Operators of inspection and patrol drones want to leave an aircraft at a remote site and fly it from an office. They need an unattended outdoor docking station that lets one quadcopter land, charges it and shelters it until the next flight. Blades left at any angle, or a power cut, mustn't keep the dock from shutting. If its drive fails, a fitter must be able to shut it with ordinary tools.

The site has a concrete pad with M12 anchors, a 16 A socket and a network. The aircraft may wear small fittings on its skids.

We are a small equipment builder with sheet-metal, welding, machining and assembly shops. Outside suppliers cast, mould, forge, extrude, cut gears, coat and make electronics.

| Item | Target or limit |
|---|---|
| Volume | 150 a year |
| Works cost; special tooling | €9,000; €10,000 |
| Aircraft | 9.2 kg; 810 x 670 x 430 mm without blades |
| Rotors | 533 mm, centres 632 mm apart both ways, 240 to 380 mm above the skids' soles |
| Landing gear | 320 to 400 mm both ways |
| Landing | 200 mm and 5° off, at 3 g |
| Beside the landing area, when open | nothing as high as the rotors |
| Pad, open, shut or moving | 1850 x 1350 mm |
| Height, shut | 1450 mm |
| Mass | 260 kg |
| Touchdown to shut | 60 s |
| Charging, pack of 36 to 53 V | 600 W |
| Supply | 230 V, 2400 W |
| Shut dock | IP55 |
| Aircraft's air | 5 to 35 °C, with -15 to 40 °C outside |
| Wind while working | 8 m/s |
| Push on a person | 150 N, or stop and back off at a touch |
| Knock on what grips the aircraft | 300 N |

---

**What the aircraft asks of the cover**

A rotor tip reaches 316 + 266.5 = 583 mm from the middle. The body is 430 high, so a cover that slides aside stays at least that high beside rotors that may turn at 240. Two plain halves also need 4 x 583 = 2332 mm when open. Hinged lids laid outward need the same. All of these lose on the pad or on the approach.

I choose a half-cylinder hood that rolls about a left-right axis until it lies under the landing deck. Its depth is the same open and shut. With the axis 30 above the deck, the open hood's edge reaches about 150 above the deck. The half drums over the pivots reach 190.

**How large the hood must be**

The top corner of the aircraft's envelope lies at √(405² + 400²) = 569 from the axis. A hood of 605 outside radius has 581 inside its edge beams, so it clears the body by 12.

Blades at any angle are another matter. At the highest rotor a tip lies at √(583² + 350²) = 680. With the same 24 of wall and beam, the hood would be 1408 deep, over the pad's 1350. With the present 70 under the open hood it would also stand 1478 high. I keep the small hood and turn the blades inside it before it moves.

**Turning the blades**

A light rod lies along each long edge of the deck. It swings through 180° like a wiper, in a plane that leans 18.5° inward, and pushes each crossing blade inside. At the highest rotor its inner side passes at y = 431. That is radius 555, or 26 inside the beam.

Fixed fingers would stand in the rotors' way at landing. Lying, rods and motors are only 69 high.

The rod is 10 x 1 aluminium tube and weighs 51 g. Its weight asks 0.17 N m, an 8 m/s wind 0.1 and the blades an estimated 0.64. The worm gear motor gives 3.5 N m and is limited to 1.5. A worm holds the rod without power.

**Hanging a bay inside a turning hood**

The hood's ends sweep between the bay and the side frames, so the bay can't be bolted to the frames. It hangs on two hollow trunnions, and the hood turns about them on double-row 35 x 72 x 27 bearings. The right bearing is located. The left one floats 2.5 each way and takes up the welded bay's length. Sloping bay sides keep its corners within radius 561.

Each trunnion carries about (181 kg x 9.81 + 270 N) / 2 = 1.02 kN. At the 35 mm shoulder, 80 from the saddle's middle, that gives 82 N m / 3760 mm³ = 22 MPa of bending in stainless steel. The right bore is also the cable way from stand to bay. The hood's safety edges report by radio, so no cable runs from bay to hood.

**Hood shell and cost**

A moulded shell needs a full-size mould, which would take most of the tooling money. The hood is therefore 1.5 mm aluminium sheet, rolled and bonded to rolled tube ribs, with 4 mm laser-cut ends. Steel of the same thickness would add about 48 kg and bring the dock to 277 kg.

The stand is welded from steel tube, and its four anchor plates have 14 mm holes for the site's M12 anchors. The bay is folded steel sheet. Neither needs special dies.

**Driving the hood**

The hood's 37 kg act at about 0.26 m and ask 94 N m. Wind adds an estimated 16.

A 200 W servo drives a 4:1 planetary stage, a 60:1 worm and spur gears of 150:24, which makes 1500:1. It gives 0.64 x 1500 x 0.42 = 400 N m. The worm gearbox limits this to 36 x 6.25 x 0.92 = 207, so the driver stops at 205. At 3000 rpm the hood turns at 12°/s.

With the gearbox where it is, 274 from the axis, a direct sector would have a radius of 250 and rise above the lowest rotors. An idler keeps it at 150.

A clutch in the gearbox slips at 45 N m. The sector's teeth then see 281 / 0.15 = 1.9 kN, or about 170 MPa. This protects them when a fitter winds the hood with a drill or a ratchet spanner.

**Centring and charging**

A funnel-shaped deck suits one landing gear. Four bars suit every gear from 330 up, because they stop on force. Each opposed pair hangs on the two runs of one belt, so it needs one motor and always meets in the middle. That saves two drives.

Each 100 W servo can give 0.32 x 10 x 1.5 x 0.9 / 0.0191 = 226 N. The driver holds it to 150. Sliding the aircraft takes about 9.2 x 9.81 x 0.3 = 27 N. The belt is set to 135 N a run, so its slack run keeps 60 N.

The bars ride on stainless size 15 rails, and their posts rise through slots in the deck. A 300 N knock on the end of a side bar puts 734 N on the nearer post. Where the post narrows, this gives 734 x 66 / 450 = 108 MPa. The bar itself sees about 200 MPa at its screws, below the usual yield of 6061-T6.

Sprung copper plungers on the side bars touch copper sleeves on the skids. Both lie 60 ahead of the middle, so an aircraft that stands the wrong way round touches neither.

The sleeves come with the dock, in a kit with acetal shoes for the skids. For a gear under 330 the kit has thicker ones: the shoes stand out 5 more at each side and each end, and the sleeves 5 more at each side. A gear of 320 so becomes 330 both ways, and the bars can press on it.

**Weather, people and power cuts**

Rubber lips seal the hood against the bay. A bought 500 W cooler with an 800 W heater serves the aircraft's room, and 10 mm foam lines the hood's skin.

Pressure-sensitive edges lie under both hood beams and along the straight edges of the hood's ends. At a touch the hood runs back 10°. A 48 V battery shuts it in a power cut.

**Wiring, assembly and service**

Mains and data rise inside a leg and pass through the right trunnion. Charging leads run in drag chains. The electrical tray is a drawer on one long loom, so it comes out behind the dock still connected.

The stand is welded first. The bay, with hood drive and hubs, is lowered into its saddles. The deck follows as one module with both centring stages. Then come the half drums, the right gear guard and the rods. The hood drops onto its hubs from above, and the electrical tray and door come last.

**Check against the brief**

| Target | Verdict |
|---|---|
| 150 a year | the processes suit it: cut, folded, welded and machined pieces; not shown until the shops' hours for three docks a week are worked out |
| Cost, tooling | not costed; rolled sheet and one motor per pair of bars serve it, but both sums must be worked out before release |
| Aircraft, rotors | body met once centred and square, 12 clear of the hood with its soles on the deck; each mm that the kit's shoes lift it takes 0.7 of this, so their thickness must be set by it; blade parking to be tested |
| Landing gear | met from 330 up, and from 320 with the kit's thicker shoes and sleeves. Without these the bars just reach their own stops at 320 and can't press, and at 322 only 1 a side is left for errors in yokes and belt; with them each bar halts at least (330 - 320) / 2 = 5 before its stop. Grip and charging are to be tested with them. The program doesn't draw the kit: its shoes and sleeves are still to be drawn before release |
| Landing error | met: a 400 gear turned 5° is 433 wide, and (920 - 433) / 2 = 243 against 200; squaring up to be tested |
| 3 g landing | 270 N gives about 50 MPa in the deck's weakest strip, which sags about 7; to be tested |
| Below the rotors | met, 190 against 240 |
| Pad | met, about 1655 x 1210 against 1850 x 1350 |
| Height | met, 1280 against 1450 |
| Mass | planned at 200 kg; the assemblies add up to 48 + 45 + 37 + 50 + 19 + 30 = 229 kg; met either way against 260, to be weighed |
| 60 s | 6 + 8 s for the bars, 12 for the rods, about 22 for the hood = 48 s with one sweep, but over 60 with a second; to be tested |
| Charging | the charger gives 36 V x 19 A = 684 W at the lowest voltage; heat at the contacts to be tested |
| 230 V, 2400 W | met by estimate: charger 1.11, heater 0.8, controls 0.13 = 2.04 kW |
| IP55, air temperature | to be tested |
| 8 m/s | the rod has torque to spare; whole dock to be tested |
| Push on a person | the driver limits the bars to 150 N, and the rods' 1.5 N m gives 1.5 / 0.037 = 41 N where they leave their hubs; this and the hood's stop and return to be tested |
| 300 N knock | to be tested: bar and post stay below yield by calculation, but tabs, carriages and tray aren't calculated |
| Power cut, dead drive | provided for by battery and hand winding; to be tested |

Some weak spots stay open. A gust can turn a parked blade out again. The hood then meets it with a soft bumper, opens, and the rods sweep once more. That misses the 60 s, since 48 + 12 is already 60 and the hood's extra travel comes on top. Question to the buyer, to be answered before release: may the dock take longer to shut after such a gust? The rod passes only 10 outside the aircraft's top, so the aircraft must be centred first.

Hand winding takes two tools, one for each part of the stroke. A dead rod that stands upright must be pulled off first. Beyond 120° the open hood covers the service door. After the clutch has slipped, the hood must be homed again.

design.py (build123d, millimetres) builds the pieces and their assembly, and ends with product, the parts list, where each made piece names the folder of its shop programs. Part 1 of 5:

FILE: design.py
"""Drone dock: a rolling half-cylinder hood over a landing deck with four centring bars and two blade sweepers."""
import math
from types import SimpleNamespace

from build123d import *


EDGE_BREAK = 0.3  # on the open cut edges of sheets that are too large to tumble

# Stand
STAND_W, STAND_D, FRAME_H = 1600, 1200, 600
TUBE, FLAT_W, FLAT_H = 60, 80, 40  # square tube of the side frames; flat tube of cross rails and brace
TUBE_WALL, TUBE_R, VENT_D, LEG_DRAIN = 2, 4, 5, 27  # each leg drains at its lowest corner
LEAN, LEG_TOE, BRACE_ANGLE = 30, 590, 32
PLUG_HEAD = 5
PLATE, SEAT_T = 10, 15  # anchor plates and pivot plates; the pads under the saddles
ANCHOR, ANCHOR_X, ANCHOR_HOLE = 60, 450, 14  # for M12 anchor bolts
INLET_AT, INLET_PITCH, INLET_T, INLET_THREAD = 130, 44, 5, 20  # two M20 x 1.5 sockets up the right rear leg
BOX_L = 400  # connection box on the right top rail
BOX_POSTS, LAMP_Y, PANEL_HOLE, CABLE_WAY = (-150, 60), 120, 22.3, 25
COVER_T, STANDOFF_L, BOX_NUT = 1.5, 45, 4.7
FRAME_X = (STAND_W - TUBE) / 2
INNER_X = STAND_W / 2 - TUBE
RAIL_END = STAND_D / 2 - PLUG_HEAD
LEG_FOOT_Y = LEG_TOE - TUBE / 2 / math.cos(math.radians(LEAN))
LEG_L = (FRAME_H - 1.5 * TUBE) / math.cos(math.radians(LEAN))
TOP_RAIL_L = 2 * (LEG_FOOT_Y - LEG_L * math.sin(math.radians(LEAN)))
BRACE_L = 2 * INNER_X / math.cos(math.radians(BRACE_ANGLE))
BRACE_GAP = FLAT_W / 2 / math.sin(math.radians(2 * BRACE_ANGLE))
BOX_DEEP = BOX_NUT + STANDOFF_L + COVER_T

# Hood: it rolls forward and under the bay, so that it leaves the service door free for the first 120 degrees
AXIS_Z, HOOD_R, HOOD_L, HOOD_PAST = 675, 605, 1460, 5  # the skin runs HOOD_PAST degrees below the axis
RIM_W, RIM_T, RIM_SHORT = 35, 2, 5.5  # the rims end RIM_SHORT degrees above the axis
SKIN_T, END_T, FOAM_T = 1.5, 4, 10  # thick ends and deep beams keep the rims within 3 of their plane, between gaps of 6 and more
RIB, RIB_WALL, RIVETS, RIVET_HOLE = 15, 1.5, 9, 3.3
BEAM_DEEP, BEAM_H, BEAM_WALL, BEAM_ANGLE, EDGE_W, EDGE_H = 20, 50, 2, 2, 15, 25  # edge beams, and the safety edges under them
# A safety edge in an angle carrier covers the whole thickness of each end's straight edge, and meets a finger at arch, guard or stand before the metal does
END_EDGE_W, END_EDGE_H, END_EDGE_FOOT, END_EDGE_FROM, END_EDGE_TO = 8, 18, (12, 2), 27, 597  # its round nose also leads the end in past the seals
END_RAMP, END_RAMP_ANGLE = 1, 30  # behind it a chamfer leads the end in over the hub
END_SLOT, HOOD_SWING, NOTCH_W, NOTCH_MOUTH = 50, 180, 6.4, 14  # the ends drop over the trunnions, and their notches onto the hubs' dowels
VALVE_X, VALVE_D, VALVE_STEM, VALVE_PORT, VALVE_PCD = 680, 22, 4, 5, 13  # two valves in the crown empty the open hood
# The sweepers park the blades before the hood moves, and it passes them without touching. It still creeps at 4 degrees a second where it crosses their plane: a blade that
# a gust has turned out again meets a soft bumper and then the safety edge, and the hood opens for another sweep.
# A slick liner guards the foam from a tip that strays in the shut dock; as the hood opens, a ramp leads that tip over the beam.
BUMPER_LEAD, BUMPER_FOOT, BUMPER_ROOT, BUMPER_TIP, EDGE_OUT = 45, 3, 4, 2.5, 2  # the safety edges lie EDGE_OUT outside the middle of their beams
ROTOR_X, LINER_W, LINER_T, LINER_TO, RAMP_L = 316, 500, 0.5, 160, 80  # for rotors 210 to 350 above the hood's axis
SKIN_R = HOOD_R - RIM_T
LINING_R = SKIN_R - SKIN_T
HOOD_IN = HOOD_L / 2 - END_T
RIB_R = LINING_R - RIB / 2
BEAM_R = math.sqrt(LINING_R**2 - (BEAM_H / 2) ** 2) - BEAM_DEEP / 2
RIB_PAST = BEAM_ANGLE - math.degrees(math.asin(BEAM_H / 2 / (LINING_R - RIB)))
RIVET_ANGLES = [10 + k * 160 / (RIVETS - 1) for k in range(RIVETS)]
FOAM_L, FOAM_SPAN = HOOD_IN - 1.5 * RIB - 2, (1, 89)  # the mats leave a gutter along the crown
END_FOOT = -SKIN_R * math.sin(math.radians(HOOD_PAST))
FOAM_R, EDGE_L = LINING_R - FOAM_T, 2 * HOOD_IN - 10
LINER_FROM = math.degrees(math.asin((BEAM_H / 2 + RAMP_L + 0.5) / FOAM_R)) - BEAM_ANGLE

# Bay
BAY_L, BAY_W, BAND_Z, FLOOR_Z = 1348, 1100, 565, 135  # its front and rear fall at 45 degrees below the band
SHELL_T, WALL_T, BEND_R, BAY_RIM = 1.5, 2, 2, 22
DECK_Z, DECK_T, KEY_HOLE = 645, 4, 5
RIM_MIDDLE = 75  # the middle screw of each rim lies beside the sweeper's bracket
DOOR_L, DOOR_H, DOOR_Z, DOOR_LAP, DOOR_R, DOOR_EDGE = 1070, 320, 414, 30, 15, 12  # the electrical tray slides out over its sill
DOOR_T, DOOR_POST, GASKET_W, GASKET_T = 3, 6, 13, 6.4  # the posts stop the foam gasket at 30% of squeeze
DOOR_STUDS, KEYHOLE_D, KEYHOLE_W, KEYHOLE_LIFT = [(s * (DOOR_L / 2 - 11), 75) for s in (-1, 1)], 10, 6.5, 14  # unscrewed, the door hangs on two shoulder screws until it is pushed up
SHOULDER_D, SHOULDER_L, SHOULDER_HEAD = 6, 6, (9, 3)
DOOR_SWITCH, HANDLE_L, HANDLE_H, HANDLE_D = (6.5 - DOOR_L / 2, -75), 120, 35, 10
DRAIN_X, DRAIN_D = 560, 12.2
COOLER_W, COOLER_H, COOLER_DEEP, COOLER_Z, COOLER_LAP, COOLER_FLANGE = 296, 236, 170, 360, 22, 10
SEAL_Z, END_SEAL_Z, SEAL_T, SEAL_FOOT, LIP_ROOT, LIP_TIP = 637, 631, 2, 16, 6, 1.5  # tapered wiper lips
EDGE_PRESS, END_PRESS = 4, 3.5  # so far the hood bends them
BEARER, BEARER_T, BEARER_X, BEARER_Z, BEARER_HOLE = 30, 3, 240, 330, 290
BAY_FOAM, FOAM_DOWN = (1230, 200, 10), (-34, 281)  # upper and lower mats, down the slope from the door's middle
BAY_X, BAY_Y = BAY_L / 2, BAY_W / 2
BAY_IN = BAY_X - WALL_T
RIM_Z = DECK_Z - DECK_T
FLOOR_Y = BAY_Y - (BAND_Z - FLOOR_Z)
BAY_SECTION = [(-BAY_Y, RIM_Z), (-BAY_Y, BAND_Z), (-FLOOR_Y, FLOOR_Z), (FLOOR_Y, FLOOR_Z), (BAY_Y, BAND_Z), (BAY_Y, RIM_Z)]
BEARER_L = 2 * (FLOOR_Y + BEARER_Z - FLOOR_Z - SHELL_T * math.sqrt(2))
DOOR_GAP = DOOR_POST - SHELL_T
DOOR_SCREWS = [(i * (DOOR_L / 2 - DOOR_EDGE) / 3, j * (DOOR_H / 2 - DOOR_EDGE)) for i in range(-3, 4) for j in (-1, 0, 1) if j or abs(i) == 3]
COOLER_SCREWS = [(i * (COOLER_W + COOLER_LAP + 4) / 2, j * (COOLER_H - COOLER_LAP) / 2) for i in (-1, 1) for j in (-1, 1)]
RIM_SCREWS = [(x, s * (BAY_Y - 11.5)) for s in (-1, 1) for x in (-500, -s * RIM_MIDDLE, 500)]
WALL_SCREWS = [(s * (BAY_X - 13), y) for s in (-1, 1) for y in (-360, 360)]

# Pivots: each hub runs on a double-row bearing 3207, on a fixed hollow trunnion of 35 g6 with a DIN 471 circlip and a DIN 6885 key 10 x 8
TRUNNION_D, TRUNNION_FIT, TRUNNION_NECK, TRUNNION_BORE, TRUNNION_END, TRUNNION_GROOVE = 35, 34.98, 42, 20, 779, (33, 1.6)
FLANGE_D, FLANGE_T, FLANGE_PCD = 78, 8, 60
FLOAT, SUPPORT_D = 2.5, 45  # two support rings locate the right bearing; the left one floats so far each way, and takes up the bay's length
SPACER_D, SPACER_LEAD, SPACER_PLAY = 45, 2.5, 0.3  # a collar at each saddle, faced to its gap, centres the bay in the stand
KEY_W, KEY_H, KEY_L, KEY_SINK, KEYWAY_W, KEYWAY_DEEP = 10, 8, 25, 5, 10.07, 3.3  # tight in the trunnion; in the saddle D10, and free at its back
LOBE_W, LOBE_TOP, LOBE_FOOT, LOBE_POSTS, LOBE_SCREWS = 130, 60, -100, [(-52, 45), (52, 45)], [(-52, -15), (52, -15)]
PIVOT_D, PIVOT_W, PIVOT_RING, PIVOT_SEAT, HOUSING_D, HOUSING_L, HOUSING_PCD = 72, 27, 46, 71.975, 120, 31, 98  # the seat is N7
HUB_D, HUB_T, HUB_BORE, HUB_PCD = 224, 15, 64, 196
HOOD_BOLTS, HOOD_PINS, SECTOR_BOLTS, SECTOR_PINS = range(-15, 196, 42), (-25, 205), range(174, 319, 48), (184, 294)  # degrees on the hub
SADDLE_T, SADDLE_W, SADDLE_X, SADDLE_BOLT, SADDLE_PIN, CAP_H, CAP_GAP = 30, 100, 762, 35, 15, 26.5, 0.5
SADDLE_POSTS, SADDLE_PIN_DEEP, PIVOT_COVER_W = [(-22, -38), (22, -38)], 12, 70
SADDLE_SLOT = (8, 6.05)  # one dowel places the saddle; the other, in this slot, only holds it square
# Stops and end switches are at the driven hub, so that no stop twists the hood
ARM_W, ARM_T, ARM_FROM, ARM_TO, ARM_SCREWS = 25, 20, 84, 148, [(94, 0), (132, 0)]
SHELF_L, SHELF_W, SHELF_T, WING_H, STOP_R, BUFFER_D, BUFFER_H = 30, 20, 10, 22, 136, 20, 30
HOOD_SWITCHES = [(114, 215, 0), (135, 330, HOOD_SWING)]  # radius, degrees on the wall, and the hood's angle at which its magnet arrives
TRUNNION_CABLES = {"mains": (-4.5, 0, 9), "data": (5, 3.5, 6), "stop": (4, -4.5, 4), "lamp": (-1, -7.2, 4), "earth": (1, 7.8, 3)}  # place in the bore and diameter
RAIL_CABLES = {"mains": (-4.5, 0, 9), "data": (5, 3.5, 6)}  # likewise in the top rail's seal
HUB_X = HOOD_IN - HUB_T
PIVOT_X = BAY_IN - PLATE
SADDLE_Z = FRAME_H + SEAT_T
SHELF_Z = AXIS_Z - ARM_T / 2 - BUFFER_H
STOP_X = BAY_X + BUFFER_D / 2 + 1
CLIP_X, CLIP_T = HUB_X + FLOAT, 1.5
SPACER_L = SADDLE_X - SADDLE_T / 2 - SPACER_PLAY - CLIP_X - CLIP_T

# Hood drive: 200 W servo, 4:1 planetary, 60:1 worm and 150:24 spur gears, 1500:1 in all; an idler keeps the sector small, and under the rotors
HOOD_MODULE, SECTOR_TEETH, IDLER_TEETH, PINION_TEETH, HOOD_BACKLASH = 2, 150, 50, 24, 0.15
SECTOR_T, SECTOR_FROM, SECTOR_TO, MESH_TOOTH, SECTOR_BORE = 12, 60, 153, 138, 164  # first and last tooth, and the one in mesh when shut
IDLER_T, BUSH_BORE, BUSH_OD, BUSH_L, BUSH_FLANGE, BUSH_WALL, BUSH_CH = 15, 20, 23, 16.5, 30, 1.5, 0.6
AXLE_FIT, AXLE_FOOT, AXLE_GROOVE, TOMMY_D = 19.97, 36, (19, 1.3), 6  # DIN 471 groove
AXLE_HOLE, AXLE_SPIGOT, AXLE_SPIGOT_L, AXLE_THREAD, AXLE_TAIL = 17, 16.97, 6, 16, 28
PINION_FACE, PINION_HUB_D, PINION_HUB_L, HUB_FILLET = 16, 38, 14, 1
WORM_RATIO, WORM_CENTRES, WORM_BOX, WORM_WIDE, WORM_PILOT, WORM_PCD, WORM_SHAFT, WORM_INPUT = 60, 40, 100, 73, 60, 75, 18, 70  # size 040
SERVO_SIDE, SERVO_PILOT, SERVO_PCD, SERVO_SHAFT, SERVO_L, PLANETARY_RATIO = 60, 50, 70, 14, 210, 4
# With the drive dead, the hood is wound against its slipping brake: to 160 degrees by a drill on the motor's tail, through a plug in the rear band;
# beyond that by a ratchet spanner on the worm's second end, through a plug in the deck. A friction clutch between the worm wheel and its shaft slips at 45 N m,
# so that neither tool can put more than 1.9 kN on the sector's teeth when the hood reaches a buffer; after a slip the hood is homed on its Hall switches.
LIMITER_D, LIMITER_L = 40, 14  # its disc springs and setting nut, behind the gearbox
HAND_HEX, HAND_L, ROTOR_D, BAND_PLUG, DECK_PLUG, DECK_PLUG_AT = 10, 12, 8, 20, (50, 14), (622, 186)
SOCKET_D, SOCKET_H, HOOD_SOCKETS, BAR_SOCKETS = 14, 12, (110, 150), (100, 125)  # for motor and encoder cable, behind the flange
# The gear guard is open at the top, where two ears of the deck cover it: with its four screws out, which lie clear of the legs, it drops off the drive in the stand
GUARD_W, GUARD_FOOT, GUARD_BOTTOM, GUARD_SCREW_Z, GUARD_GAP, GUARD_MOUTH = 560, 66, 508, 598, 8, 308  # the ears pass the sector's teeth as the deck is lowered
ARCH_R, ARCH_PAST, CHEEK_T = 160, 10.5, 3  # a half drum over each pivot ends 190 above the deck
HUB_SEAL_W, HUB_SEAL_T = 8, 10.5  # pile strip, on which the hood's ends slide, too lightly pressed to switch their safety edges
PINION_ANGLE = MESH_TOOTH * 360 / SECTOR_TEETH
IDLER_CENTRES = HOOD_MODULE * (SECTOR_TEETH + IDLER_TEETH) / 2
HOOD_CENTRES = IDLER_CENTRES + HOOD_MODULE * (IDLER_TEETH + PINION_TEETH) / 2
PINION_Y = HOOD_CENTRES * math.cos(math.radians(PINION_ANGLE))
PINION_DZ = HOOD_CENTRES * math.sin(math.radians(PINION_ANGLE))
PINION_X = HUB_X + 1 - PINION_FACE - PINION_HUB_L
IDLER_X = PINION_X + PINION_HUB_L + (PINION_FACE - IDLER_T) / 2
AXLE_SEAT = IDLER_X - BUSH_WALL - BAY_IN
AXLE_CLIP = AXLE_SEAT + BUSH_WALL + IDLER_T + 0.2
AXLE_L = AXLE_CLIP + AXLE_GROOVE[1] + 2
WORM_MID = -WORM_WIDE / 2
GUARD_X = HOOD_IN - GUARD_GAP
ARCH_W = GUARD_X - COVER_T - PIVOT_X
GUARD_SCREWS = [(s * (GUARD_W / 2 + GUARD_FOOT - 11), z) for s in (-1, 1) for z in (GUARD_BOTTOM + 16, GUARD_SCREW_Z)]
BEAM_Y = (BEAM_R - BEAM_DEEP / 2 - (AXIS_Z - SEAL_Z) * math.sin(math.radians(BEAM_ANGLE))) / math.cos(math.radians(BEAM_ANGLE))  # where the lip meets the beam
EDGE_SEAL_L, EDGE_SEAL_REACH = 2 * HOOD_IN, round(BEAM_Y - BAY_Y + EDGE_PRESS)
END_SEAL_L, END_SEAL_REACH = BAY_Y - GUARD_W / 2 - COVER_T, HOOD_IN - BAY_X + END_PRESS

# Centring stages: u along the travel, v across it, w up from the tray's floor
STAGE_T, STAGE_R, TRAY_V, TRAY_LIP, CROSSING, CROSSING_W = 3, 3, 150, 26, 180, 20
TRAY_DRAIN, TRAY_DRAINS_U, TRAY_DRAIN_V = (30, 8), (215, 350), 122  # under the deck's slots, outside the rails
BRUSH_W, BRUSH_T = 26, 1.5  # a brush under each slot keeps out grit and spray
GUIDE_V, GUIDE_W, GUIDE_PITCH, GUIDE_SINK, STRIP_T = 95, 15, 60, 5.3, 5  # size 15 profile rail
CARRIAGE_L, CARRIAGE_W, CARRIAGE_H, CARRIAGE_HOLES, CARRIAGE_THREAD = 61.4, 34, 28, 26, 5
YOKE_V, YOKE_BACK, YOKE_FRONT, YOKE_WAIST, YOKE_NOTCH, YOKE_ARM, YOKE_KNEE = 130, -30, 45, 6, 72, 58, -4
TAB_V, TAB_HOLES, SLOT_PLAY = 166, (147, 158), 1.5
BAR_L, BAR_T, BAR_H, FACE_T, CLOSED = 1000, 15, 20, 5, 160  # the bars stop on force against a gear of 320 or more
DOVETAIL, DOVETAIL_PLAY = (8, 10.4, 2), 0.15  # root, tip and height; with one screw in its middle, the acetal face is free to grow
PULLEY_TEETH, BELT_PITCH, PULLEY_R, BELT_W, BELT_T, PULLEY_RIM, PULLEY_HUB = 24, 5, 18.5, 15, 1.8, 10, 8  # HTD 5M
CLAMP_U, CLAMP_L, CLAMP_W, CLAMP_HOLES, GROOVE_D, GROOVE_DEEP = -12, 60, 34, (30, 24), 3, 2.2  # six teeth for each end of the belt
BLOCK, BLOCK_T, BLOCK_V, BLOCK_FEET, BLOCK_HOLES = 50, 25, 14.5, 18, 18
BEARING_BORE, BEARING_D, BEARING_W, BEARING_FLANGE, BEARING_LIP = 12, 24, 6, 26.5, 1.5  # F6901
BEARING_SEAT, BEARING_JOURNAL = 24.01, 12.005  # H7 and k5: only the turning rings are pressed
# With its two screws slackened through the deck, a spring pushes the idler's block out with 340 N; less friction, that sets the belt to 135 N a run
TENSION_D, TENSION_WIRE, TENSION_COILS, TENSION_FITTED, TENSION_FREE, TENSION_V, TENSION_W = 15, 3, 6, 30, 35, 29, 12
TENSION_POCKETS, TENSION_SEAT, TENSION_SCREWS, IDLER_SLIDE, IDLER_KEY = (2, 6), (36, 19, 25), (-8, -22), 8, 7
# A bar on the block's milled face runs by two dowels in slots of the tray, and holds the pulley square to the belt within 0.15 degrees
SLIDER, SLIDER_PINS, SLIDER_SCREW, SLIDER_SLOT, SLIDER_PIN_L = (130, 20, 12), (18, -98), 8, 6.2, 14
SHAFT_FIT, SHAFT_FLAT, COLLAR_D, CLIP_GROOVE, CLIP_W = 11.98, 5.5, 15.5, 11.5, 1.1  # DIN 471 groove
BAR_MODULE, GEAR_TEETH, MOTOR_TEETH, BAR_BACKLASH, GEAR_FACE, GEAR_HUB_D, GEAR_HUB_L = 1.5, 48, 32, 0.12, 10, 26, 9
MOTOR_SIDE, MOTOR_L, MOTOR_PILOT, MOTOR_PCD, MOTOR_SHAFT, MOTOR_FLAT, MOTOR_PLATE_T = 40, 165, 26, 34, 10, 4.5, 5
PAD_T, PAD_SHORT, PAD_LONG = 8, 40, 60  # a stop's screw lies so far from the middle of its carriage
SENSOR_V, HALL_D, HALL_NOSE, HALL_TAIL, MAGNET_D, MAGNET_T = 60, 12, 23, 25, 10, 3
# Two fans blow the cooler's air up through the deck; it crosses the aircraft, passes the cooler's probe and returns through two grilles at the far end: about 200 m3/h
FAN, FAN_T, FAN_HOLES, FAN_BORE, FANS_AT, GRILLE_W, GRILLE_PITCH = 120, 38, 105, 116, [(-585, -330), (-585, 330)], 6, 11
RETURNS_AT, RETURN_SLOTS, RETURN_L, PROBE_AT = [(470, -395), (470, 395)], (14, 2), 72, (630, -250)  # clear of roof and hood drive
# Each charging lead runs through a drag chain beside its yoke, and rises through the deck in a steel sleeve behind the post
LEAD_D, SLEEVE_D, SLEEVE_WALL, SLEEVE_L, SLEEVE_W, GROMMET_D, GROMMET_BORE = 4, 7, 1, 50, 105, 14, 10
CHAIN_U, CHAIN_V, CHAIN_W, CHAIN_H, CHAIN_WAY, CHAIN_R, CHAIN_END, CHAIN_EAR = 22, -139, 12, 10, 7, 28, 20, 13
# Under each side bar an acetal pusher reaches down to the skid. The aircraft wears the dock's kit: an acetal shoe and a copper sleeve 22 x 60 on each skid,
# the sleeve's middle 60 ahead of the leg. Both contacts lie on that side, so an aircraft that stands the wrong way round touches neither.
FINGER_GAP = 25  # ISO 13854: so far the pushers end from the shut front and rear bars, and the side bars cross above them
CONTACT_Y, CONTACT_L, CONTACT_W, CONTACT_H, CONTACT_DROP, CONTACT_STROKE = -60, 25, 2 * (CLOSED - FINGER_GAP), 45, 35, 5  # the plunger's axis is 13 above the deck
CONTACT_HOLE, CONTACT_DRILL, CONTACT_SINK = 100, 5, (9, 10)  # the holes let the acetal grow
PLUNGER_D, PLUNGER_HEAD_D, PLUNGER_HEAD_T, STUD_D, STUD_L, RELIEF_D, RELIEF_W = 8, 14, 6, 6, 16, 4.6, 2
PLUNGER_FLATS, FLANGE_NUT = 12, (14.2, 6)  # a spanner holds the head; the lug lies on full thread, clamped on the flange of a DIN 6923 nut
SPRING_D, SPRING_WIRE, SPRING_COILS, SPRING_FITTED, SPRING_FREE, SPRING_SEAT = 11, 1, 5, 15, 21, 16
BELT_AXIS = CARRIAGE_H + STAGE_T / 2
PLUNGER_Z = CONTACT_STROKE - PLUNGER_HEAD_T
PLUNGER_L = CONTACT_L + PLUNGER_Z
CLAMP_H = PULLEY_R - STAGE_T / 2
BAR_BACK = CLOSED + FACE_T + BAR_T
BAR_CENTRES = BAR_MODULE * (GEAR_TEETH + MOTOR_TEETH) / 2
MOTOR_V = BLOCK_V + BLOCK_T
CLIP_V = MOTOR_V + BEARING_LIP
GEAR_V = MOTOR_V + MOTOR_PLATE_T + 1
LIP_V = TRAY_V + TRAY_LIP / 2 + 1
POST_U, POST_V = BAR_BACK + STAGE_T + STAGE_R, YOKE_V - STAGE_T / 2
TENSION_U = TENSION_POCKETS[0] - BLOCK / 2 - TENSION_FITTED  # the spring's seat, from the idler's axis
CHAIN_TOP = CHAIN_H / 2 + 2 * CHAIN_R
CHAIN_SCREWS = (CHAIN_END / 4, 3 * CHAIN_END / 4)


def stage(bars, turn, floor, home, travel, bar_z, post, sleeve, tray, guide, screws, pad, lips):
    """One pair of opposed bars. home: the closed carriage's middle; post, sleeve: the widths of what rises through the deck; tray, guide: half lengths."""
    return SimpleNamespace(
        bars=bars, place=Pos(0, 0, floor) * Rot(0, 0, turn), floor=floor, home=home, travel=travel, bar_w=bar_z - floor, post=post,
        tray=tray, guide=guide, high=RIM_Z - floor, pulley=home + travel + 46, pad=pad, pads=(home - pad, home + travel + pad),
        screws=sorted({s * u for u in screws for s in (-1, 1)}), lips=[(s * u, v) for s in (-1, 1) for u in lips for v in (-LIP_V, LIP_V)],
        sensors=(home + CLAMP_U, home + travel + CLAMP_U), slot=max(sleeve, STAGE_T) + 2 * SLOT_PLAY, brush=POST_U + post + sleeve + SLOT_PLAY)


UPPER = stage(("rear bar", "front bar"), 90, 570, 120, 300, 648, 20, 0, 522, 490, (0, 180, 300, 420), PAD_LONG, (230, 495))
LOWER = stage(("right bar", "left bar"), 0, 505, 160, 400, UPPER.floor + UPPER.bar_w + BAR_H + FINGER_GAP, 30, SLEEVE_D, 645, 630, (60, 240, 420, 540), PAD_SHORT, (240, 590))
STAGES = (UPPER, LOWER)
HALVES = (Rot(0, 0, 0), Rot(0, 0, 180))
SLEEVE_U = POST_U + LOWER.post + SLEEVE_D / 2 - LOWER.home
CHAIN_FIXED = LOWER.home + CHAIN_U + LOWER.travel / 2
GROMMET_AT = (CHAIN_FIXED + 3 * CHAIN_END, STAGE_T + STAGE_R + 2 * STAGE_T + GROMMET_D / 2 - TRAY_V)  # two thicknesses from the bend

# Blade sweepers: a light rod lies along each long edge of the deck, behind the open bars and far under the rotors. With the aircraft centred, its motors stopped and the hood open,
# the rod swings over to its other end like a wiper, in a plane that leans inward between aircraft and hood. It meets each blade that crosses this plane from the side,
# and turns it until it lies inside. The next sweep goes the other way.
SWEEP_Y, SWEEP_RISE, SWEEP_LEAN, SWEEP_SWING = 547, 50, 18.5, 180  # the pivot, its height over the deck, and the plane's lean
ROD_D, ROD_WALL, ROD_FROM, ROD_TO, ROD_PLAY = 10, 1, 10, 680, 0.1  # its tip rises and sets outside the rotors' discs
ROD_HUB_W, ROD_HUB_T, ROD_HUB_BACK, ROD_HUB_FRONT, ROD_HUB_GAP, ROD_HUB_LEAD = 20, 15, 13, 37, 3.5, 0.5  # it passes over the motor's screws
SWEEP_BOX, SWEEP_BOX_END, SWEEP_PITCHES, SWEEP_THREAD = (58, 40, 33), 18, (48, 30), 6  # worm gear motor 58 x 40
SWEEP_CAN, SWEEP_GLAND, SWEEP_BOSS, SWEEP_SHAFT, SWEEP_FLAT = (32, 70), (10, 8), (13, 2), 8, 3  # diameters and lengths; the flat from the axis
MOUNT_T, MOUNT_R, MOUNT_LAP, MOUNT_STUD_PITCH, MOUNT_STUD_Y, MOUNT_EDGE = 3, 4, 4, 100, 526, 12  # the bracket stands MOUNT_LAP beyond the gearbox
SWEEP_LEAD_D, SWEEP_DROP_X = 4, 195  # the lead passes the deck beside the upper tray
SWEEP_FACE = ROD_HUB_T / 2 + ROD_HUB_GAP + MOUNT_T  # from the rod's plane to the gearbox
SWEEP_MID = SWEEP_BOX_END - SWEEP_BOX[0] / 2
SWEEP_TAIL = SWEEP_BOX_END - SWEEP_BOX[0] - SWEEP_CAN[1]

# Electrics, on a drawer under the deck, which carries a roof of its own. Two pins hold its front; with two screws out behind the door it slides out
# along the bearers, still connected by its loom, and is set down behind the dock, where the roof comes off and every unit is open from above.
PANEL_L, PANEL_W, PANEL_T, PANEL_EDGE, PANEL_HOLE_Z = 960, 532, 2, 24, 14
BRACKET_FOOT, BRACKET_SLOT, PANEL_PIN = 36, 12, (5, 12)
ROOF_L, ROOF_Y, ROOF_Z, ROOF_FALL, ROOF_EDGE = 984, 276, 455, 6, 12  # what passes the deck runs off its front, down the bay and out of the drains
ROOF_LEG_X, ROOF_LEG_W = 400, 30
LOOM_D, LOOM_X, LOOM_TIE_Y, LOOM_WALL, LOOM_BASE = 34, 462, -150, (170, 300), 28  # tied on the tray and, lower down, on the drive wall
DIN_Y, DIN_FROM, DIN_TO, DIN_RIVETS, DIN_W, DIN_H, MODULE_L = 185, -36, 462, (-28, 455), 35, 7.5, 90  # EN 60715 rail
MODULES = {"terminals": (422, 48, 45), "surge": (378, 36, 66), "cooler": (349, 18, 66), "breaker": (320, 36, 70), "battery": (291, 18, 66), "control": (244, 63, 100),
           "safety": (195, 22.5, 100), "drives A": (164, 36, 66), "drives B": (126, 36, 66), "charge": (88, 36, 66), "meter": (50, 36, 66), "fuses": (12, 36, 66),
           "edges": (-20, 22.5, 100), "sweepers": (209.5, 5.2, 80)}  # place, width and height
CASE_FOOT, CASE_FOOT_T = 12, 2  # the units are screwed down from above
SUPPLY, SUPPLY_AT, SUPPLY_HOLES = (225, 124, 41), (290, -170), (237, 100)
CHARGER, CHARGER_AT, CHARGER_HOLES = (250, 130, 60), (-20, -170), (262, 100)
DRIVER, DRIVERS_AT, DRIVER_HOLES = (100, 76, 34), [(350, 20), (215, 20), (80, 20)], (112, 0)
COMPUTER, COMPUTER_AT, COMPUTER_HOLES = (150, 100, 45), (-360, 20), (162, 0)
BATTERY, BATTERY_AT, STRAP_W, STRAP_FOOT = (268, 134, 61), (-210, 188), 60, 26  # four blocks side by side, low enough to lift out at the door
BOARD, BOARD_AT, BOARD_LIFT = (160, 100, 1.6), (-130, 20), 8
BOARD_HOLES = [(s * x, t * y) for x, y in ((75, 45), (25, 33)) for s in (-1, 1) for t in (-1, 1)]
PLUG_ROW, PLUG_PITCH, PLUG_PINS, SUPPLY_PIN_HOLE = 43, 18, 0.5, 1.7  # a socket's pins lie PLUG_PINS off its middle
PLUG_SERIES = {"PH": (2, 3.9, 4.5, 8), "XH": (2.5, 4.9, 5.75, 10), "VH": (3.96, 3.9, 8.5, 16.5)}  # JST: pitch, length beyond the pins, depth and mated height
POWER_PLUGS = [((3 - k) * PLUG_PITCH, PLUG_ROW) for k in range(7)]  # 24 V, charge contactor, stop feedback, lamp, cooler relay, two fans
SIGNAL_PLUGS = [((3.5 - k) * PLUG_PITCH, -PLUG_ROW) for k in range(8)]  # driver bus, six Hall switches, computer
# Series, ways and places: only sockets with the same pin-out take the same plug
PLUGS = {"Supply plug": ("VH", 2, POWER_PLUGS[:1]), "Stop plug": ("PH", 2, POWER_PLUGS[2:3]), "Power plug": ("XH", 2, [POWER_PLUGS[1], *POWER_PLUGS[3:]]),
         "Signal plug": ("XH", 3, SIGNAL_PLUGS[1:-1]), "Bus plug": ("XH", 4, [SIGNAL_PLUGS[0], SIGNAL_PLUGS[-1]])}
PLUG_AT = {place: name for name, (_, _, places) in PLUGS.items() for place in places}
EARTH_STUD, TRAY_EARTH, WALL_EARTH, DECK_EARTH, DOOR_EARTH, STAND_EARTH = 6, (440, 252), (126, 400), (540, 250), (-360, 0), (-60, 564)
MAINS_D, MAINS_TIE, TIE_HOLE = 9, (LOOM_X, 40), 4.8
PANEL_Z = BEARER_Z + PANEL_T
ROOF_POST = ROOF_Y - PANEL_W // 2 + PANEL_T
BOARD_Z = BEARER_Z + BOARD_LIFT
BOARD_POSTS = [(BOARD_AT[0] + x, BOARD_AT[1] + y) for x, y in BOARD_HOLES]
STRAP_SCREWS = [(BATTERY_AT[0] + s * (BATTERY[0] / 2 + 17), BATTERY_AT[1]) for s in (-1, 1)]

# Holes: ISO 273 clearance, seats of clinch nuts and standoffs, heads of ISO 10642 screws
CLEAR = {3: 3.4, 4: 4.5, 5: 5.5, 6: 6.6, 8: 9, 10: 11, 12: 13.5}
PITCH = {3: 0.5, 4: 0.7, 5: 0.8, 6: 1, 8: 1.25, 10: 1.5, 12: 1.75, 16: 2}
CLINCH, STANDOFF_SEAT, SUNK = {4: 5.4, 5: 6.4}, {3: 4.2, 5: 7.1}, 2.24
FOOT = (Align.CENTER, Align.CENTER, Align.MIN)
HANG = (Align.CENTER, Align.CENTER, Align.MAX)
BOTTOM = Plane((0, 0, 0), x_dir=(1, 0, 0), z_dir=(0, 0, -1))


def polar(r, angle):
    return r * math.cos(math.radians(angle)), r * math.sin(math.radians(angle))


def grid(pitches, about=(0, 0)):
    return sorted({(about[0] + i * pitches[0] / 2, about[1] + j * pitches[1] / 2) for i in (-1, 1) for j in (-1, 1)})


def facing(origin, way, x=None):
    """A place whose z axis points that way."""
    return Location(Plane(origin, x_dir=x or ((0, 1, 0) if way[0] else (1, 0, 0)), z_dir=way))


FLANGE_HOLES, FLANGE_PIN = [polar(FLANGE_PCD / 2, 60 * k) for k in range(6)], (0, FLANGE_PCD / 2)
IDLER_AT = polar(IDLER_CENTRES, PINION_ANGLE)
SWITCH_HOLES, MAGNET_HOLES = [polar(r, a) for r, a, _ in HOOD_SWITCHES], [polar(r, a - swing) for r, a, swing in HOOD_SWITCHES]
VALVE_PORTS = [polar(VALVE_PCD / 2, 90 * k) for k in range(4)]
VALVE_SEATS = [Plane((0, SKIN_R, z), x_dir=(1, 0, 0), z_dir=(0, 1, 0)) for z in (-VALVE_X, VALVE_X)]
HOUSING_HOLES, HOUSING_PINS = [polar(HOUSING_PCD / 2, 45 + 90 * k) for k in range(4)], grid((HOUSING_PCD, 0))
WORM_HOLES = [polar(WORM_PCD / 2, 45 + 90 * k) for k in range(4)]
SERVO_HOLES = [polar(SERVO_PCD / 2, 45 + 90 * k) for k in range(4)]
MOTOR_HOLES = [polar(MOTOR_PCD / 2, 45 + 90 * k) for k in range(4)]
CASE_SCREWS = [*grid(SUPPLY_HOLES, SUPPLY_AT), *grid(CHARGER_HOLES, CHARGER_AT), *grid(COMPUTER_HOLES, COMPUTER_AT), *[p for at in DRIVERS_AT for p in grid(DRIVER_HOLES, at)]]
PANEL_SCREWS = grid((2 * BEARER_X, 2 * BEARER_HOLE))
BEARER_NUTS = [(u, BEARER / 2) for u in (-BEARER_HOLE, BEARER_HOLE)]
PANEL_FLANGES = [Plane((0, s * PANEL_W / 2, PANEL_HOLE_Z), x_dir=(-s, 0, 0), z_dir=(0, s, 0)) for s in (-1, 1)]  # front, then rear
BRACKET_HOLES, ROOF_HOLES = grid((2 * BEARER_X, 0)), grid((2 * ROOF_LEG_X, 0))
SLIDER_HOLES = grid((2 * SLIDER_SCREW, 0), (0, SLIDER[2] / 2))
LIP_SCREWS = [(round(p.X), round(p.Y)) for s in STAGES for u, v in s.lips for p in [(s.place * Pos(u, v)).position]]
DECK_SCREWS = LIP_SCREWS + RIM_SCREWS + WALL_SCREWS
FAN_SCREWS = [p for at in FANS_AT for p in grid((FAN_HOLES, FAN_HOLES), at)]
WALL_RIM, WALL_NUTS = Plane((0, RIM_Z, 0), x_dir=(1, 0, 0), z_dir=(0, 1, 0)), [(y, BAY_X - x) for x, y in WALL_SCREWS if x > 0]
BAND_PLANE = Plane((PIVOT_X + WORM_MID, BAY_Y, AXIS_Z + PINION_DZ + WORM_CENTRES), x_dir=(1, 0, 0), z_dir=(0, 1, 0))
CHAIN_POST = Plane((CHAIN_U, STAGE_T - YOKE_V, CHAIN_TOP + CHAIN_EAR), x_dir=(1, 0, 0), z_dir=(0, 1, 0))
SWEEP_PLANE = Plane((0, SWEEP_Y, SWEEP_RISE), x_dir=(-1, 0, 0), z_dir=(0, *polar(1, SWEEP_LEAN)))  # of the rear rod, from the middle of the deck's face
SWEEP_HOLES, MOUNT_STUDS = grid(SWEEP_PITCHES, (SWEEP_MID, 0)), grid((MOUNT_STUD_PITCH, 0), (-SWEEP_MID, MOUNT_STUD_Y))
SWEEP_DROP = (SWEEP_DROP_X, SWEEP_PLANE.offset(-SWEEP_FACE - SWEEP_BOX[2] / 2).origin.Y)
DOOR_PLANE = Plane((0, FLOOR_Y + DOOR_Z - FLOOR_Z, DOOR_Z), x_dir=(-1, 0, 0), z_dir=(0, 1, -1))


# ---- Sketches and features that several pieces share

def folded(points, t, r):
    """Section of bent sheet: it lies to the left of the line through points, with inside radius r."""
    points = [Vector(*p) for p in points]
    lefts = [(b - a).normalized().rotate(Axis.Z, 90) for a, b in zip(points, points[1:])]
    turns = list(zip([lefts[0], *lefts], [*lefts, lefts[-1]]))
    others = [p + (a + b) * (t / (1 + a.dot(b))) for p, (a, b) in zip(points, turns)]
    with BuildSketch(mode=Mode.PRIVATE) as section:
        Polygon(*points, *others[::-1], align=None)
        for p, q, (a, b) in list(zip(points, others, turns))[1:-1]:
            outside, inside = (p, q) if a.cross(b).Z > 0 else (q, p)
            fillet(section.vertices().sort_by_distance(outside)[0], r + t)
            fillet(section.vertices().sort_by_distance(inside)[0], r)
    return section.sketch


def ring_sector(inner, outer, start, end):
    with BuildSketch(mode=Mode.PRIVATE) as sector:
        with BuildLine():
            for r in (inner, outer):
                CenterArc((0, 0), r, start, end - start)
            for angle in (start, end):
                Line(polar(inner, angle), polar(outer, angle))
        make_face()
    return sector.sketch


def toothed(module, teeth, backlash, first=0, last=None):
    """Edges of involute teeth of 20 degrees, from gap to gap; tooth 0 lies on +x."""
    pitch, pressure, step = module * teeth / 2, math.radians(20), 360 / teeth
    base, tip, root = pitch * math.cos(pressure), pitch + module, pitch - 1.25 * module
    involute = lambda a: math.tan(a) - a
    half = lambda r: math.degrees((math.pi * module / 2 - backlash) / (2 * pitch) + involute(pressure) - involute(math.acos(min(base / r, 1))))
    flank = [(r, half(r)) for r in (pitch - module, pitch - module / 2, pitch, pitch + module / 2, tip)]
    toe = (root, min(flank[0][1] + math.degrees(0.2 * module / root), 0.45 * step))
    edges = []
    for middle in (k * step for k in range(first, teeth if last is None else last + 1)):
        at = lambda r, a: Vector(*polar(r, middle + a))
        for s in (-1, 1):
            edges.append(Edge.make_spline([at(r, s * a) for r, a in flank]))
            edges.append(Edge.make_line(at(toe[0], s * toe[1]), at(flank[0][0], s * flank[0][1])))
            edges.append(Edge.make_line(at(root, s * step / 2), at(root, s * toe[1])))
        edges.append(Edge.make_three_point_arc(at(tip, -half(tip)), at(tip, 0), at(tip, half(tip))))
    return edges


def holes(points, d, deep=None, plane=Plane.XY, sunk=None):
    """Holes from a plane into the piece being built: through all, or so deep."""
    with BuildPart(mode=Mode.PRIVATE) as drills:
        with Locations(*[plane.location * Pos(*p) for p in points]):
            Cylinder(d / 2, deep or 100, align=HANG if deep else Align.CENTER)
            if sunk:
                Cone(0, sunk / 2, sunk / 2, align=HANG)
    return drills.part


def tapped(points, d, deep, plane=Plane.XY):
    """Blind tapped holes, drilled three pitches deeper than their threads."""
    with BuildPart(mode=Mode.PRIVATE) as drills:
        add(holes(points, d, deep, plane))
        add(holes(points, round(d - PITCH[d], 1), deep + 3 * PITCH[d], plane))
    return drills.part


def tube(length, w, h, wall, r, start=0, end=0):
    """Rectangular tube along x from 0, with its ends mitred."""
    with BuildPart(mode=Mode.PRIVATE) as part:
        with BuildSketch(Plane.YZ.offset(-w)):
            RectangleRounded(w, h, r)
            RectangleRounded(w - 2 * wall, h - 2 * wall, max(r - wall, 0.1), mode=Mode.SUBTRACT)
        extrude(amount=length + 2 * w)
        split(bisect_by=Plane((0, 0, 0), z_dir=(*polar(1, -start), 0)))
        split(bisect_by=Plane((length, 0, 0), z_dir=(*polar(-1, -end), 0)))
    return part.part


def stand_tube(length, w, h, start=0, end=0):
    with BuildPart(mode=Mode.PRIVATE) as part:
        add(tube(length, w, h, TUBE_WALL, TUBE_R, start, end))
        add(holes([(length / 2, 0)], VENT_D, 2 * TUBE_WALL, Plane((0, 0, -h / 2), x_dir=(1, 0, 0), z_dir=(0, 0, -1))), mode=Mode.SUBTRACT)  # weld vent
    return part.part


def pan(x0, x1, y0, y1, deep, bottom=True):
    """A folded cover: its face lies under z = 0, its flaps hang down, and it is open at y0 without a bottom."""
    t, bend = COVER_T, COVER_T + BEND_R
    low = y0 + (bend if bottom else 0)
    with BuildPart(mode=Mode.PRIVATE) as part:
        with BuildSketch(Plane.XZ.offset(-low)):
            add(folded([(x1, -deep), (x1, 0), (x0, 0), (x0, -deep)], t, BEND_R))
        extrude(amount=low - y1 + bend)
        with BuildSketch(Plane.YZ.offset(x0 + bend)):
            add(folded([(y1, -deep), (y1, 0), (y0, 0)] + [(y0, -deep)] * bottom, t, BEND_R))
        extrude(amount=x1 - x0 - 2 * bend)
        for x in (x0, x1 - t):  # the side flaps are widened to close the corners
            with BuildSketch(Plane.YZ.offset(x)):
                with Locations(((y0 + y1) / 2, -(deep + bend + t) / 2)):
                    Rectangle(y1 - y0, deep - bend - t)
            extrude(amount=t)
    return part.part


def open_edges(cover):
    """The cut edges round the outside of a folded cover."""
    side, outline = [cover.faces().sort_by(Axis.Z)[-1]], []
    for face in side:
        for edge in face.outer_wire().edges():
            beyond = next(f for f in cover.faces() if f != face and edge in f.edges())
            if beyond.normal_at(edge @ 0.5).dot(face.normal_at(edge @ 0.5)) < 0.99:
                outline.append(edge)
            elif beyond not in side:
                side.append(beyond)
    return outline


def clear_of_corners(outline):
    """Those of the edges that don't run into the side of a bend."""
    meetings = [(a, b, abs((a % u).dot(b % v)) > 0.99) for a in outline for b in outline if a != b for u in (0, 1) for v in (0, 1) if (a @ u - b @ v).length < 1e-3]
    cornered = [a for a, b, smooth in meetings if not smooth and b.geom_type == GeomType.CIRCLE and b.radius < 2 * BEND_R]
    for edge in cornered:
        cornered += [b for a, b, smooth in meetings if smooth and a == edge and b not in cornered]
    return [edge for edge in outline if edge not in cornered]


# ---- Stand

def make_side_rail():
    return stand_tube(2 * RAIL_END, TUBE, TUBE)


def make_cross_rail():
    return stand_tube(2 * INNER_X, FLAT_W, FLAT_H)


def make_long_brace():
    return stand_tube(BRACE_L, FLAT_W, FLAT_H, BRACE_ANGLE, BRACE_ANGLE)


def make_short_brace():
    return stand_tube(BRACE_L / 2 - BRACE_GAP, FLAT_W, FLAT_H, 90 - 2 * BRACE_ANGLE, -BRACE_ANGLE)

def make_leg():
    with BuildPart() as leg:
        add(tube(LEG_L, TUBE, TUBE, TUBE_WALL, TUBE_R, LEAN, -LEAN))
        add(holes([(LEG_DRAIN, 0)], VENT_D, 2 * TUBE_WALL, Plane((0, TUBE / 2, 0), x_dir=(1, 0, 0), z_dir=(0, 1, 0))), mode=Mode.SUBTRACT)  # drain
    return leg.part


def make_inlet_leg():
    with BuildPart() as leg:
        add(make_leg())
        add(holes(grid((INLET_PITCH, 0), (INLET_AT, 0)), CABLE_WAY, 2 * TUBE_WALL, Plane.XZ.offset(TUBE / 2)), mode=Mode.SUBTRACT)
    return leg.part


def make_top_rail():
    return tube(TOP_RAIL_L, TUBE, TUBE, TUBE_WALL, TUBE_R, LEAN, -LEAN)


def make_cable_rail():
    side = Plane((TOP_RAIL_L / 2, 0, -TUBE / 2), x_dir=(1, 0, 0), z_dir=(0, 0, -1))
    with BuildPart() as rail:
        add(make_top_rail())
        add(holes([(0, 0)], CABLE_WAY, 2 * TUBE_WALL, side), mode=Mode.SUBTRACT)
        add(holes([(y, 0) for y in BOX_POSTS], CLEAR[5], 2 * TUBE_WALL, side), mode=Mode.SUBTRACT)  # behind the welded nuts
    return rail.part


def make_anchor_plate():
    with BuildPart() as plate:
        with BuildSketch() as outline:
            Rectangle(ANCHOR, ANCHOR)
            fillet(outline.vertices().group_by(Axis.Y)[-1], PLATE)
            Circle(ANCHOR_HOLE / 2, mode=Mode.SUBTRACT)
        extrude(amount=PLATE)
    return plate.part


def make_inlet_plate():
    with BuildPart() as plate:
        with BuildSketch():
            RectangleRounded(2 * INLET_PITCH + 8, INLET_PITCH, 5)
            with Locations(*grid((INLET_PITCH, 0))):
                Circle(INLET_THREAD / 2, mode=Mode.SUBTRACT)
        extrude(amount=INLET_T)
    return plate.part


def make_pivot_pad():
    with BuildPart() as pad:
        with BuildSketch():
            Rectangle(SADDLE_W + 10, SADDLE_T)
            with Locations(*grid((2 * SADDLE_BOLT, 0))):
                Circle(10 / 2, mode=Mode.SUBTRACT)  # tapped M10
            with Locations(*grid((2 * SADDLE_PIN, 0))):
                Circle(6 / 2, mode=Mode.SUBTRACT)  # reamed for dowels
        extrude(amount=SEAT_T)
    return pad.part


def make_saddle():
    high = AXIS_Z - SADDLE_Z
    foot = Plane.XZ.offset(high)
    with BuildPart() as saddle:
        with BuildSketch():
            Rectangle(SADDLE_W, high, align=(Align.CENTER, Align.MAX))
            Circle(TRUNNION_D / 2, mode=Mode.SUBTRACT)
            Rectangle(KEYWAY_W, TRUNNION_D + 2 * KEYWAY_DEEP, mode=Mode.SUBTRACT)
        extrude(amount=SADDLE_T / 2, both=True)
        add(holes(grid((2 * SADDLE_BOLT, 0)), CLEAR[10], high, foot), mode=Mode.SUBTRACT)
        add(holes([(-SADDLE_PIN, 0)], 6, SADDLE_PIN_DEEP, foot), mode=Mode.SUBTRACT)  # reamed for a dowel
        with Locations(foot.location * Pos(-SADDLE_PIN, 0, -SADDLE_PIN_DEEP)):
            Cone(0, 3, 1.8, align=HANG, mode=Mode.SUBTRACT)  # the drill's point
        with BuildSketch(foot):
            with Locations((SADDLE_PIN, 0)):
                SlotOverall(*SADDLE_SLOT)
        extrude(amount=-SADDLE_PIN_DEEP, mode=Mode.SUBTRACT)
        add(tapped(SADDLE_POSTS, 5, 10, Plane.XY.offset(SADDLE_T / 2)), mode=Mode.SUBTRACT)
    return saddle.part


def make_saddle_cap():
    with BuildPart() as cap:
        with BuildSketch():
            with Locations((0, CAP_GAP)):
                Rectangle(SADDLE_W, CAP_H - CAP_GAP, align=(Align.CENTER, Align.MIN))
            Circle(TRUNNION_D / 2, mode=Mode.SUBTRACT)
        extrude(amount=SADDLE_T / 2, both=True)
        add(holes(grid((2 * SADDLE_BOLT, 0)), CLEAR[10], plane=Plane.XZ), mode=Mode.SUBTRACT)
    return cap.part


def make_side_box():
    top = Plane((0, TUBE / 2, -BOX_DEEP), x_dir=(1, 0, 0), z_dir=(0, 1, 0))
    with BuildPart() as box:
        add(pan(-BOX_L / 2, BOX_L / 2, -TUBE / 2, TUBE / 2, BOX_DEEP))
        add(holes([(y, 0) for y in BOX_POSTS], CLEAR[5], COVER_T), mode=Mode.SUBTRACT)
        add(holes([(0, 22 - BOX_DEEP)], PANEL_HOLE, COVER_T, Plane.YZ.offset(BOX_L / 2)), mode=Mode.SUBTRACT)
        add(holes([(LAMP_Y, -22)], PANEL_HOLE, COVER_T, top), mode=Mode.SUBTRACT)
        with BuildSketch(top):
            RectangleRounded(CABLE_WAY + 5, 44, 5)
        extrude(amount=-COVER_T, mode=Mode.SUBTRACT)
        chamfer(open_edges(box.part), EDGE_BREAK)
    return box.part


def make_pivot_cover():
    with BuildPart() as cover:
        add(pan(-PIVOT_COVER_W / 2, PIVOT_COVER_W / 2, FRAME_H - AXIS_Z, CAP_H, STANDOFF_L + COVER_T, bottom=False))
        add(holes(SADDLE_POSTS, CLEAR[5], COVER_T), mode=Mode.SUBTRACT)
    return cover.part


# ---- Bay

def make_bay_shell():
    lip = BAY_Y - BAY_RIM
    with BuildPart() as shell:
        with BuildSketch(Plane.YZ):
            add(folded([(-lip, RIM_Z), *BAY_SECTION, (lip, RIM_Z)], SHELL_T, BEND_R))
        extrude(amount=BAY_IN, both=True)
        with BuildSketch(DOOR_PLANE):
            RectangleRounded(DOOR_L - 2 * DOOR_LAP, DOOR_H - 2 * DOOR_LAP, DOOR_R)
        extrude(amount=-SHELL_T, mode=Mode.SUBTRACT)
        add(holes(DOOR_SCREWS + DOOR_STUDS, STANDOFF_SEAT[5], SHELL_T, DOOR_PLANE), mode=Mode.SUBTRACT)
        add(holes([DOOR_SWITCH], HALL_D + 0.3, SHELL_T, DOOR_PLANE), mode=Mode.SUBTRACT)
        add(holes([(0, 0)], BAND_PLUG, SHELL_T, BAND_PLANE), mode=Mode.SUBTRACT)
        add(holes(RIM_SCREWS, CLINCH[4], SHELL_T, Plane.XY.offset(RIM_Z)), mode=Mode.SUBTRACT)  # drilled after welding, in a jig with the deck's pattern
        add(holes(grid((2 * DRAIN_X, 0)), DRAIN_D, plane=Plane.XY.offset(FLOOR_Z)), mode=Mode.SUBTRACT)
    return shell.part


def end_wall():
    """Its outer face lies on z = 0, and y is the height above the floor."""
    top, inner, outer = RIM_Z - BEND_R - WALL_T, LOBE_W / 2 + 4, BAY_Y - BAY_RIM - 2
    with BuildPart(mode=Mode.PRIVATE) as wall:
        with BuildSketch() as outline:
            Polygon(*[(y, min(z, top)) for y, z in BAY_SECTION], align=None)
            fillet(outline.vertices().sort_by(Axis.Y)[:4], BEND_R + SHELL_T)
        extrude(amount=-WALL_T)
        chamfer(wall.faces().sort_by(Axis.Z)[-1].edges().sort_by(Axis.Y)[:-1], EDGE_BREAK)
        for start in (-outer, inner):
            with BuildSketch(Plane.YZ.offset(start)):
                add(folded([(RIM_Z, -BAY_RIM - 1), (RIM_Z, 0), (top - 1, 0)], WALL_T, BEND_R))
            extrude(amount=outer - inner)
        add(holes(WALL_NUTS, CLINCH[4], WALL_T, WALL_RIM), mode=Mode.SUBTRACT)  # drilled after welding, in the same jig
        add(holes(GUARD_SCREWS, CLINCH[5]), mode=Mode.SUBTRACT)
    return wall.part


def make_drive_wall():
    at = Plane((PINION_Y, AXIS_Z + PINION_DZ, 0))
    with BuildPart() as wall:
        add(end_wall())
        add(holes([(0, 0)], WORM_SHAFT + 6, plane=at), mode=Mode.SUBTRACT)
        add(holes(WORM_HOLES, CLEAR[6], plane=at), mode=Mode.SUBTRACT)
        add(holes([IDLER_AT], AXLE_FOOT + 2, plane=Plane((0, AXIS_Z, 0))), mode=Mode.SUBTRACT)
        add(holes(SWITCH_HOLES, HALL_D + 0.3, plane=Plane((0, AXIS_Z, 0))), mode=Mode.SUBTRACT)
        add(holes([WALL_EARTH], EARTH_STUD), mode=Mode.SUBTRACT)
    return wall.part


def make_cooler_wall():
    at = Plane((0, COOLER_Z, 0))
    with BuildPart() as wall:
        add(end_wall())
        with BuildSketch(at):
            RectangleRounded(COOLER_W + 4, COOLER_H + 4, 5)
        extrude(amount=-WALL_T, mode=Mode.SUBTRACT)
        add(holes(COOLER_SCREWS, CLINCH[5], plane=at), mode=Mode.SUBTRACT)
    return wall.part


def pivot_plate(lower):
    with BuildPart(mode=Mode.PRIVATE) as plate:
        with BuildSketch() as outline:
            Polygon((LOBE_W / 2, LOBE_TOP), (-LOBE_W / 2, LOBE_TOP), *lower, align=None)
            fillet(outline.vertices(), 6)
            Circle(TRUNNION_NECK / 2 + 0.1, mode=Mode.SUBTRACT)
        extrude(amount=PLATE)
        add(holes(FLANGE_HOLES, 8), mode=Mode.SUBTRACT)  # tapped M8
        add(holes([FLANGE_PIN], 6), mode=Mode.SUBTRACT)  # reamed for a dowel
        add(holes(LOBE_POSTS + LOBE_SCREWS, 5), mode=Mode.SUBTRACT)  # tapped M5
    return plate.part


def make_pivot_plate():
    return pivot_plate([(-LOBE_W / 2, LOBE_FOOT), (LOBE_W / 2, LOBE_FOOT)])


def make_drive_plate():
    """It carries trunnion, idler and gearbox, and its wings back the stop shelves."""
    y, z, half, at = PINION_Y, PINION_DZ, WORM_BOX / 2 - 4, Plane((PINION_Y, PINION_DZ, 0))
    lobe, wing, top = LOBE_W / 2, STOP_R + SHELF_L / 2, SHELF_Z - AXIS_Z
    with BuildPart() as plate:
        add(pivot_plate([(-lobe, top), (-wing, top), (-wing, top - WING_H), (-lobe, LOBE_FOOT), (lobe, LOBE_FOOT), (y - half, z - half), (y + half, z - half),
                         (y + half, z + half), (wing, top), (lobe, top)]))
        add(holes([(0, 0)], WORM_PILOT + 0.2, plane=at), mode=Mode.SUBTRACT)
        add(holes(WORM_HOLES, CLEAR[6], plane=at), mode=Mode.SUBTRACT)
        add(holes([IDLER_AT], AXLE_HOLE), mode=Mode.SUBTRACT)  # reamed
        add(holes(SWITCH_HOLES, HALL_D + 0.3), mode=Mode.SUBTRACT)
    return plate.part


def make_stop_shelf():
    with BuildPart() as shelf:
        with Locations((BAY_X - STOP_X, 0, 0)):
            Box(SHELF_W, SHELF_L, SHELF_T, align=(Align.MIN, Align.CENTER, Align.MAX))
        add(holes([(0, 0)], CLEAR[6]), mode=Mode.SUBTRACT)
    return shelf.part


def make_bearer():
    with BuildPart() as bearer:
        with BuildSketch(Plane.YZ):
            Polygon((0, 0), (BEARER, 0), (BEARER, BEARER_T), (BEARER_T, BEARER_T), (BEARER_T, BEARER), (0, BEARER), align=None)
        extrude(amount=BEARER_L / 2, both=True)
        for s in (-1, 1):
            split(bisect_by=Plane((s * BEARER_L / 2, 0, 0), z_dir=(-s, 0, -1)))
        add(holes(BEARER_NUTS, CLINCH[5]), mode=Mode.SUBTRACT)
    return bearer.part


def door_blank():
    with BuildPart(mode=Mode.PRIVATE) as door:
        with BuildSketch():
            RectangleRounded(DOOR_L, DOOR_H, DOOR_EDGE)
            with Locations(*[(x, y - KEYHOLE_LIFT / 2) for x, y in DOOR_STUDS]):
                SlotCenterToCenter(KEYHOLE_LIFT, KEYHOLE_W, rotation=90, mode=Mode.SUBTRACT)
            with Locations(*[(x, y - KEYHOLE_LIFT) for x, y in DOOR_STUDS]):
                Circle(KEYHOLE_D / 2, mode=Mode.SUBTRACT)
        extrude(amount=-DOOR_T)
        add(holes(DOOR_SCREWS + grid((HANDLE_L, 0)), CLEAR[5]), mode=Mode.SUBTRACT)
        add(holes([DOOR_EARTH], EARTH_STUD), mode=Mode.SUBTRACT)
    return door.part


def make_service_door():
    with BuildPart() as door:
        add(door_blank())
        chamfer([edge for face in door.faces().filter_by(Axis.Z) for edge in face.outer_wire().edges()], EDGE_BREAK)
    return door.part


def make_door_gasket():
    """It lies inside the ring of posts."""
    with BuildPart() as gasket:
        with BuildSketch():
            RectangleRounded(DOOR_L - 2 * (DOOR_LAP - GASKET_W), DOOR_H - 2 * (DOOR_LAP - GASKET_W), DOOR_R + GASKET_W)
            RectangleRounded(DOOR_L - 2 * DOOR_LAP, DOOR_H - 2 * DOOR_LAP, DOOR_R, mode=Mode.SUBTRACT)
        extrude(amount=GASKET_T)
    return gasket.part


def make_bay_foam():
    with BuildPart() as foam:
        Box(*BAY_FOAM, align=FOOT)
    return foam.part


def seal_section(reach):
    return [(0, 0), (0, -SEAL_FOOT), (SEAL_T, -SEAL_FOOT), (SEAL_T, -LIP_ROOT - SEAL_T), (2 * SEAL_T, -LIP_ROOT), (reach, -LIP_TIP), (reach, 0)]


def lip_seal(reach, length):
    with BuildPart(mode=Mode.PRIVATE) as seal:
        with BuildSketch(Plane.YZ):
            Polygon(*seal_section(reach), align=None)
        extrude(amount=length / 2, both=True)
    return seal.part


def make_edge_seal():
    return lip_seal(EDGE_SEAL_REACH, EDGE_SEAL_L)


def make_end_seal():
    return lip_seal(END_SEAL_REACH, END_SEAL_L)


def make_trunnion_cover():
    with BuildPart() as cover:
        add(pan(-LOBE_W / 2 - 2, LOBE_W / 2 + 2, DECK_Z - AXIS_Z, LOBE_TOP + 2, STANDOFF_L + COVER_T, bottom=False))
        add(holes(LOBE_POSTS, CLEAR[5], COVER_T), mode=Mode.SUBTRACT)
    return cover.part


def make_gear_guard():
    """Closes the gap between wall and hood under a pivot and beside its arch; its open corners drain it."""
    x, out, top = GUARD_W / 2, GUARD_X - BAY_X - COVER_T, RIM_Z - 0.5
    with BuildPart() as guard:
        with BuildSketch(Plane.XZ.offset(-top)):
            add(folded([(-x - GUARD_FOOT, 0), (-x, 0), (-x, out), (x, out), (x, 0), (x + GUARD_FOOT, 0)], COVER_T, BEND_R))
        extrude(amount=top - GUARD_BOTTOM - BEND_R)
        for high, half in ((top, x - BEND_R), (DECK_Z, GUARD_MOUTH / 2 - 1)):  # its middle rises between the deck's ears
            with BuildSketch(Plane.YZ):
                add(folded([(GUARD_BOTTOM, 0), (GUARD_BOTTOM, out), (high, out)], COVER_T, BEND_R))
            extrude(amount=half, both=True)
        with Locations((0, END_SEAL_Z - SEAL_FOOT - 0.5, 0)):
            for s in (-1, 1):
                with Locations((s * (x + GUARD_FOOT / 2), 0, 0)):
                    Box(GUARD_FOOT + 1, HUB_D, 2 * (COVER_T + BEND_R), align=(Align.CENTER, Align.MIN, Align.CENTER), mode=Mode.SUBTRACT)  # the feet end under the end seals
        add(holes([(0, AXIS_Z)], HUB_D + 4, COVER_T, Plane.XY.offset(out + COVER_T)), mode=Mode.SUBTRACT)
        add(holes(GUARD_SCREWS, CLEAR[5]), mode=Mode.SUBTRACT)
        chamfer(clear_of_corners(open_edges(guard.part)), EDGE_BREAK)
    return guard.part


def half_disc(r, past, slot):
    """It reaches so many degrees below its centre, and its slot drops over a shaft."""
    with BuildSketch(mode=Mode.PRIVATE) as disc:
        Circle(r)
        with Locations((0, polar(r, -past)[1])):
            Rectangle(3 * r, r, align=(Align.CENTER, Align.MAX), mode=Mode.SUBTRACT)
        with Locations((0, -slot)):
            SlotCenterToCenter(2 * slot, slot, rotation=90, mode=Mode.SUBTRACT)
    return disc.sketch


def shell_arc(inner, outer, start, end, length):
    with BuildPart(mode=Mode.PRIVATE) as part:
        with BuildSketch():
            add(ring_sector(inner, outer, start, end))
        extrude(amount=length / 2, both=True)
    return part.part


def make_inner_cheek():
    with BuildPart() as cheek:
        extrude(half_disc(ARCH_R, ARCH_PAST, FLANGE_D + 2), amount=CHEEK_T)
        add(holes(LOBE_POSTS + LOBE_SCREWS, CLEAR[5]), mode=Mode.SUBTRACT)
    return cheek.part


def make_outer_cheek():
    with BuildPart() as cheek:
        extrude(half_disc(ARCH_R, ARCH_PAST, HUB_D + 4), amount=COVER_T)
    return cheek.part


def make_arch_band():
    return shell_arc(ARCH_R - COVER_T, ARCH_R, -ARCH_PAST, 180 + ARCH_PAST, ARCH_W)
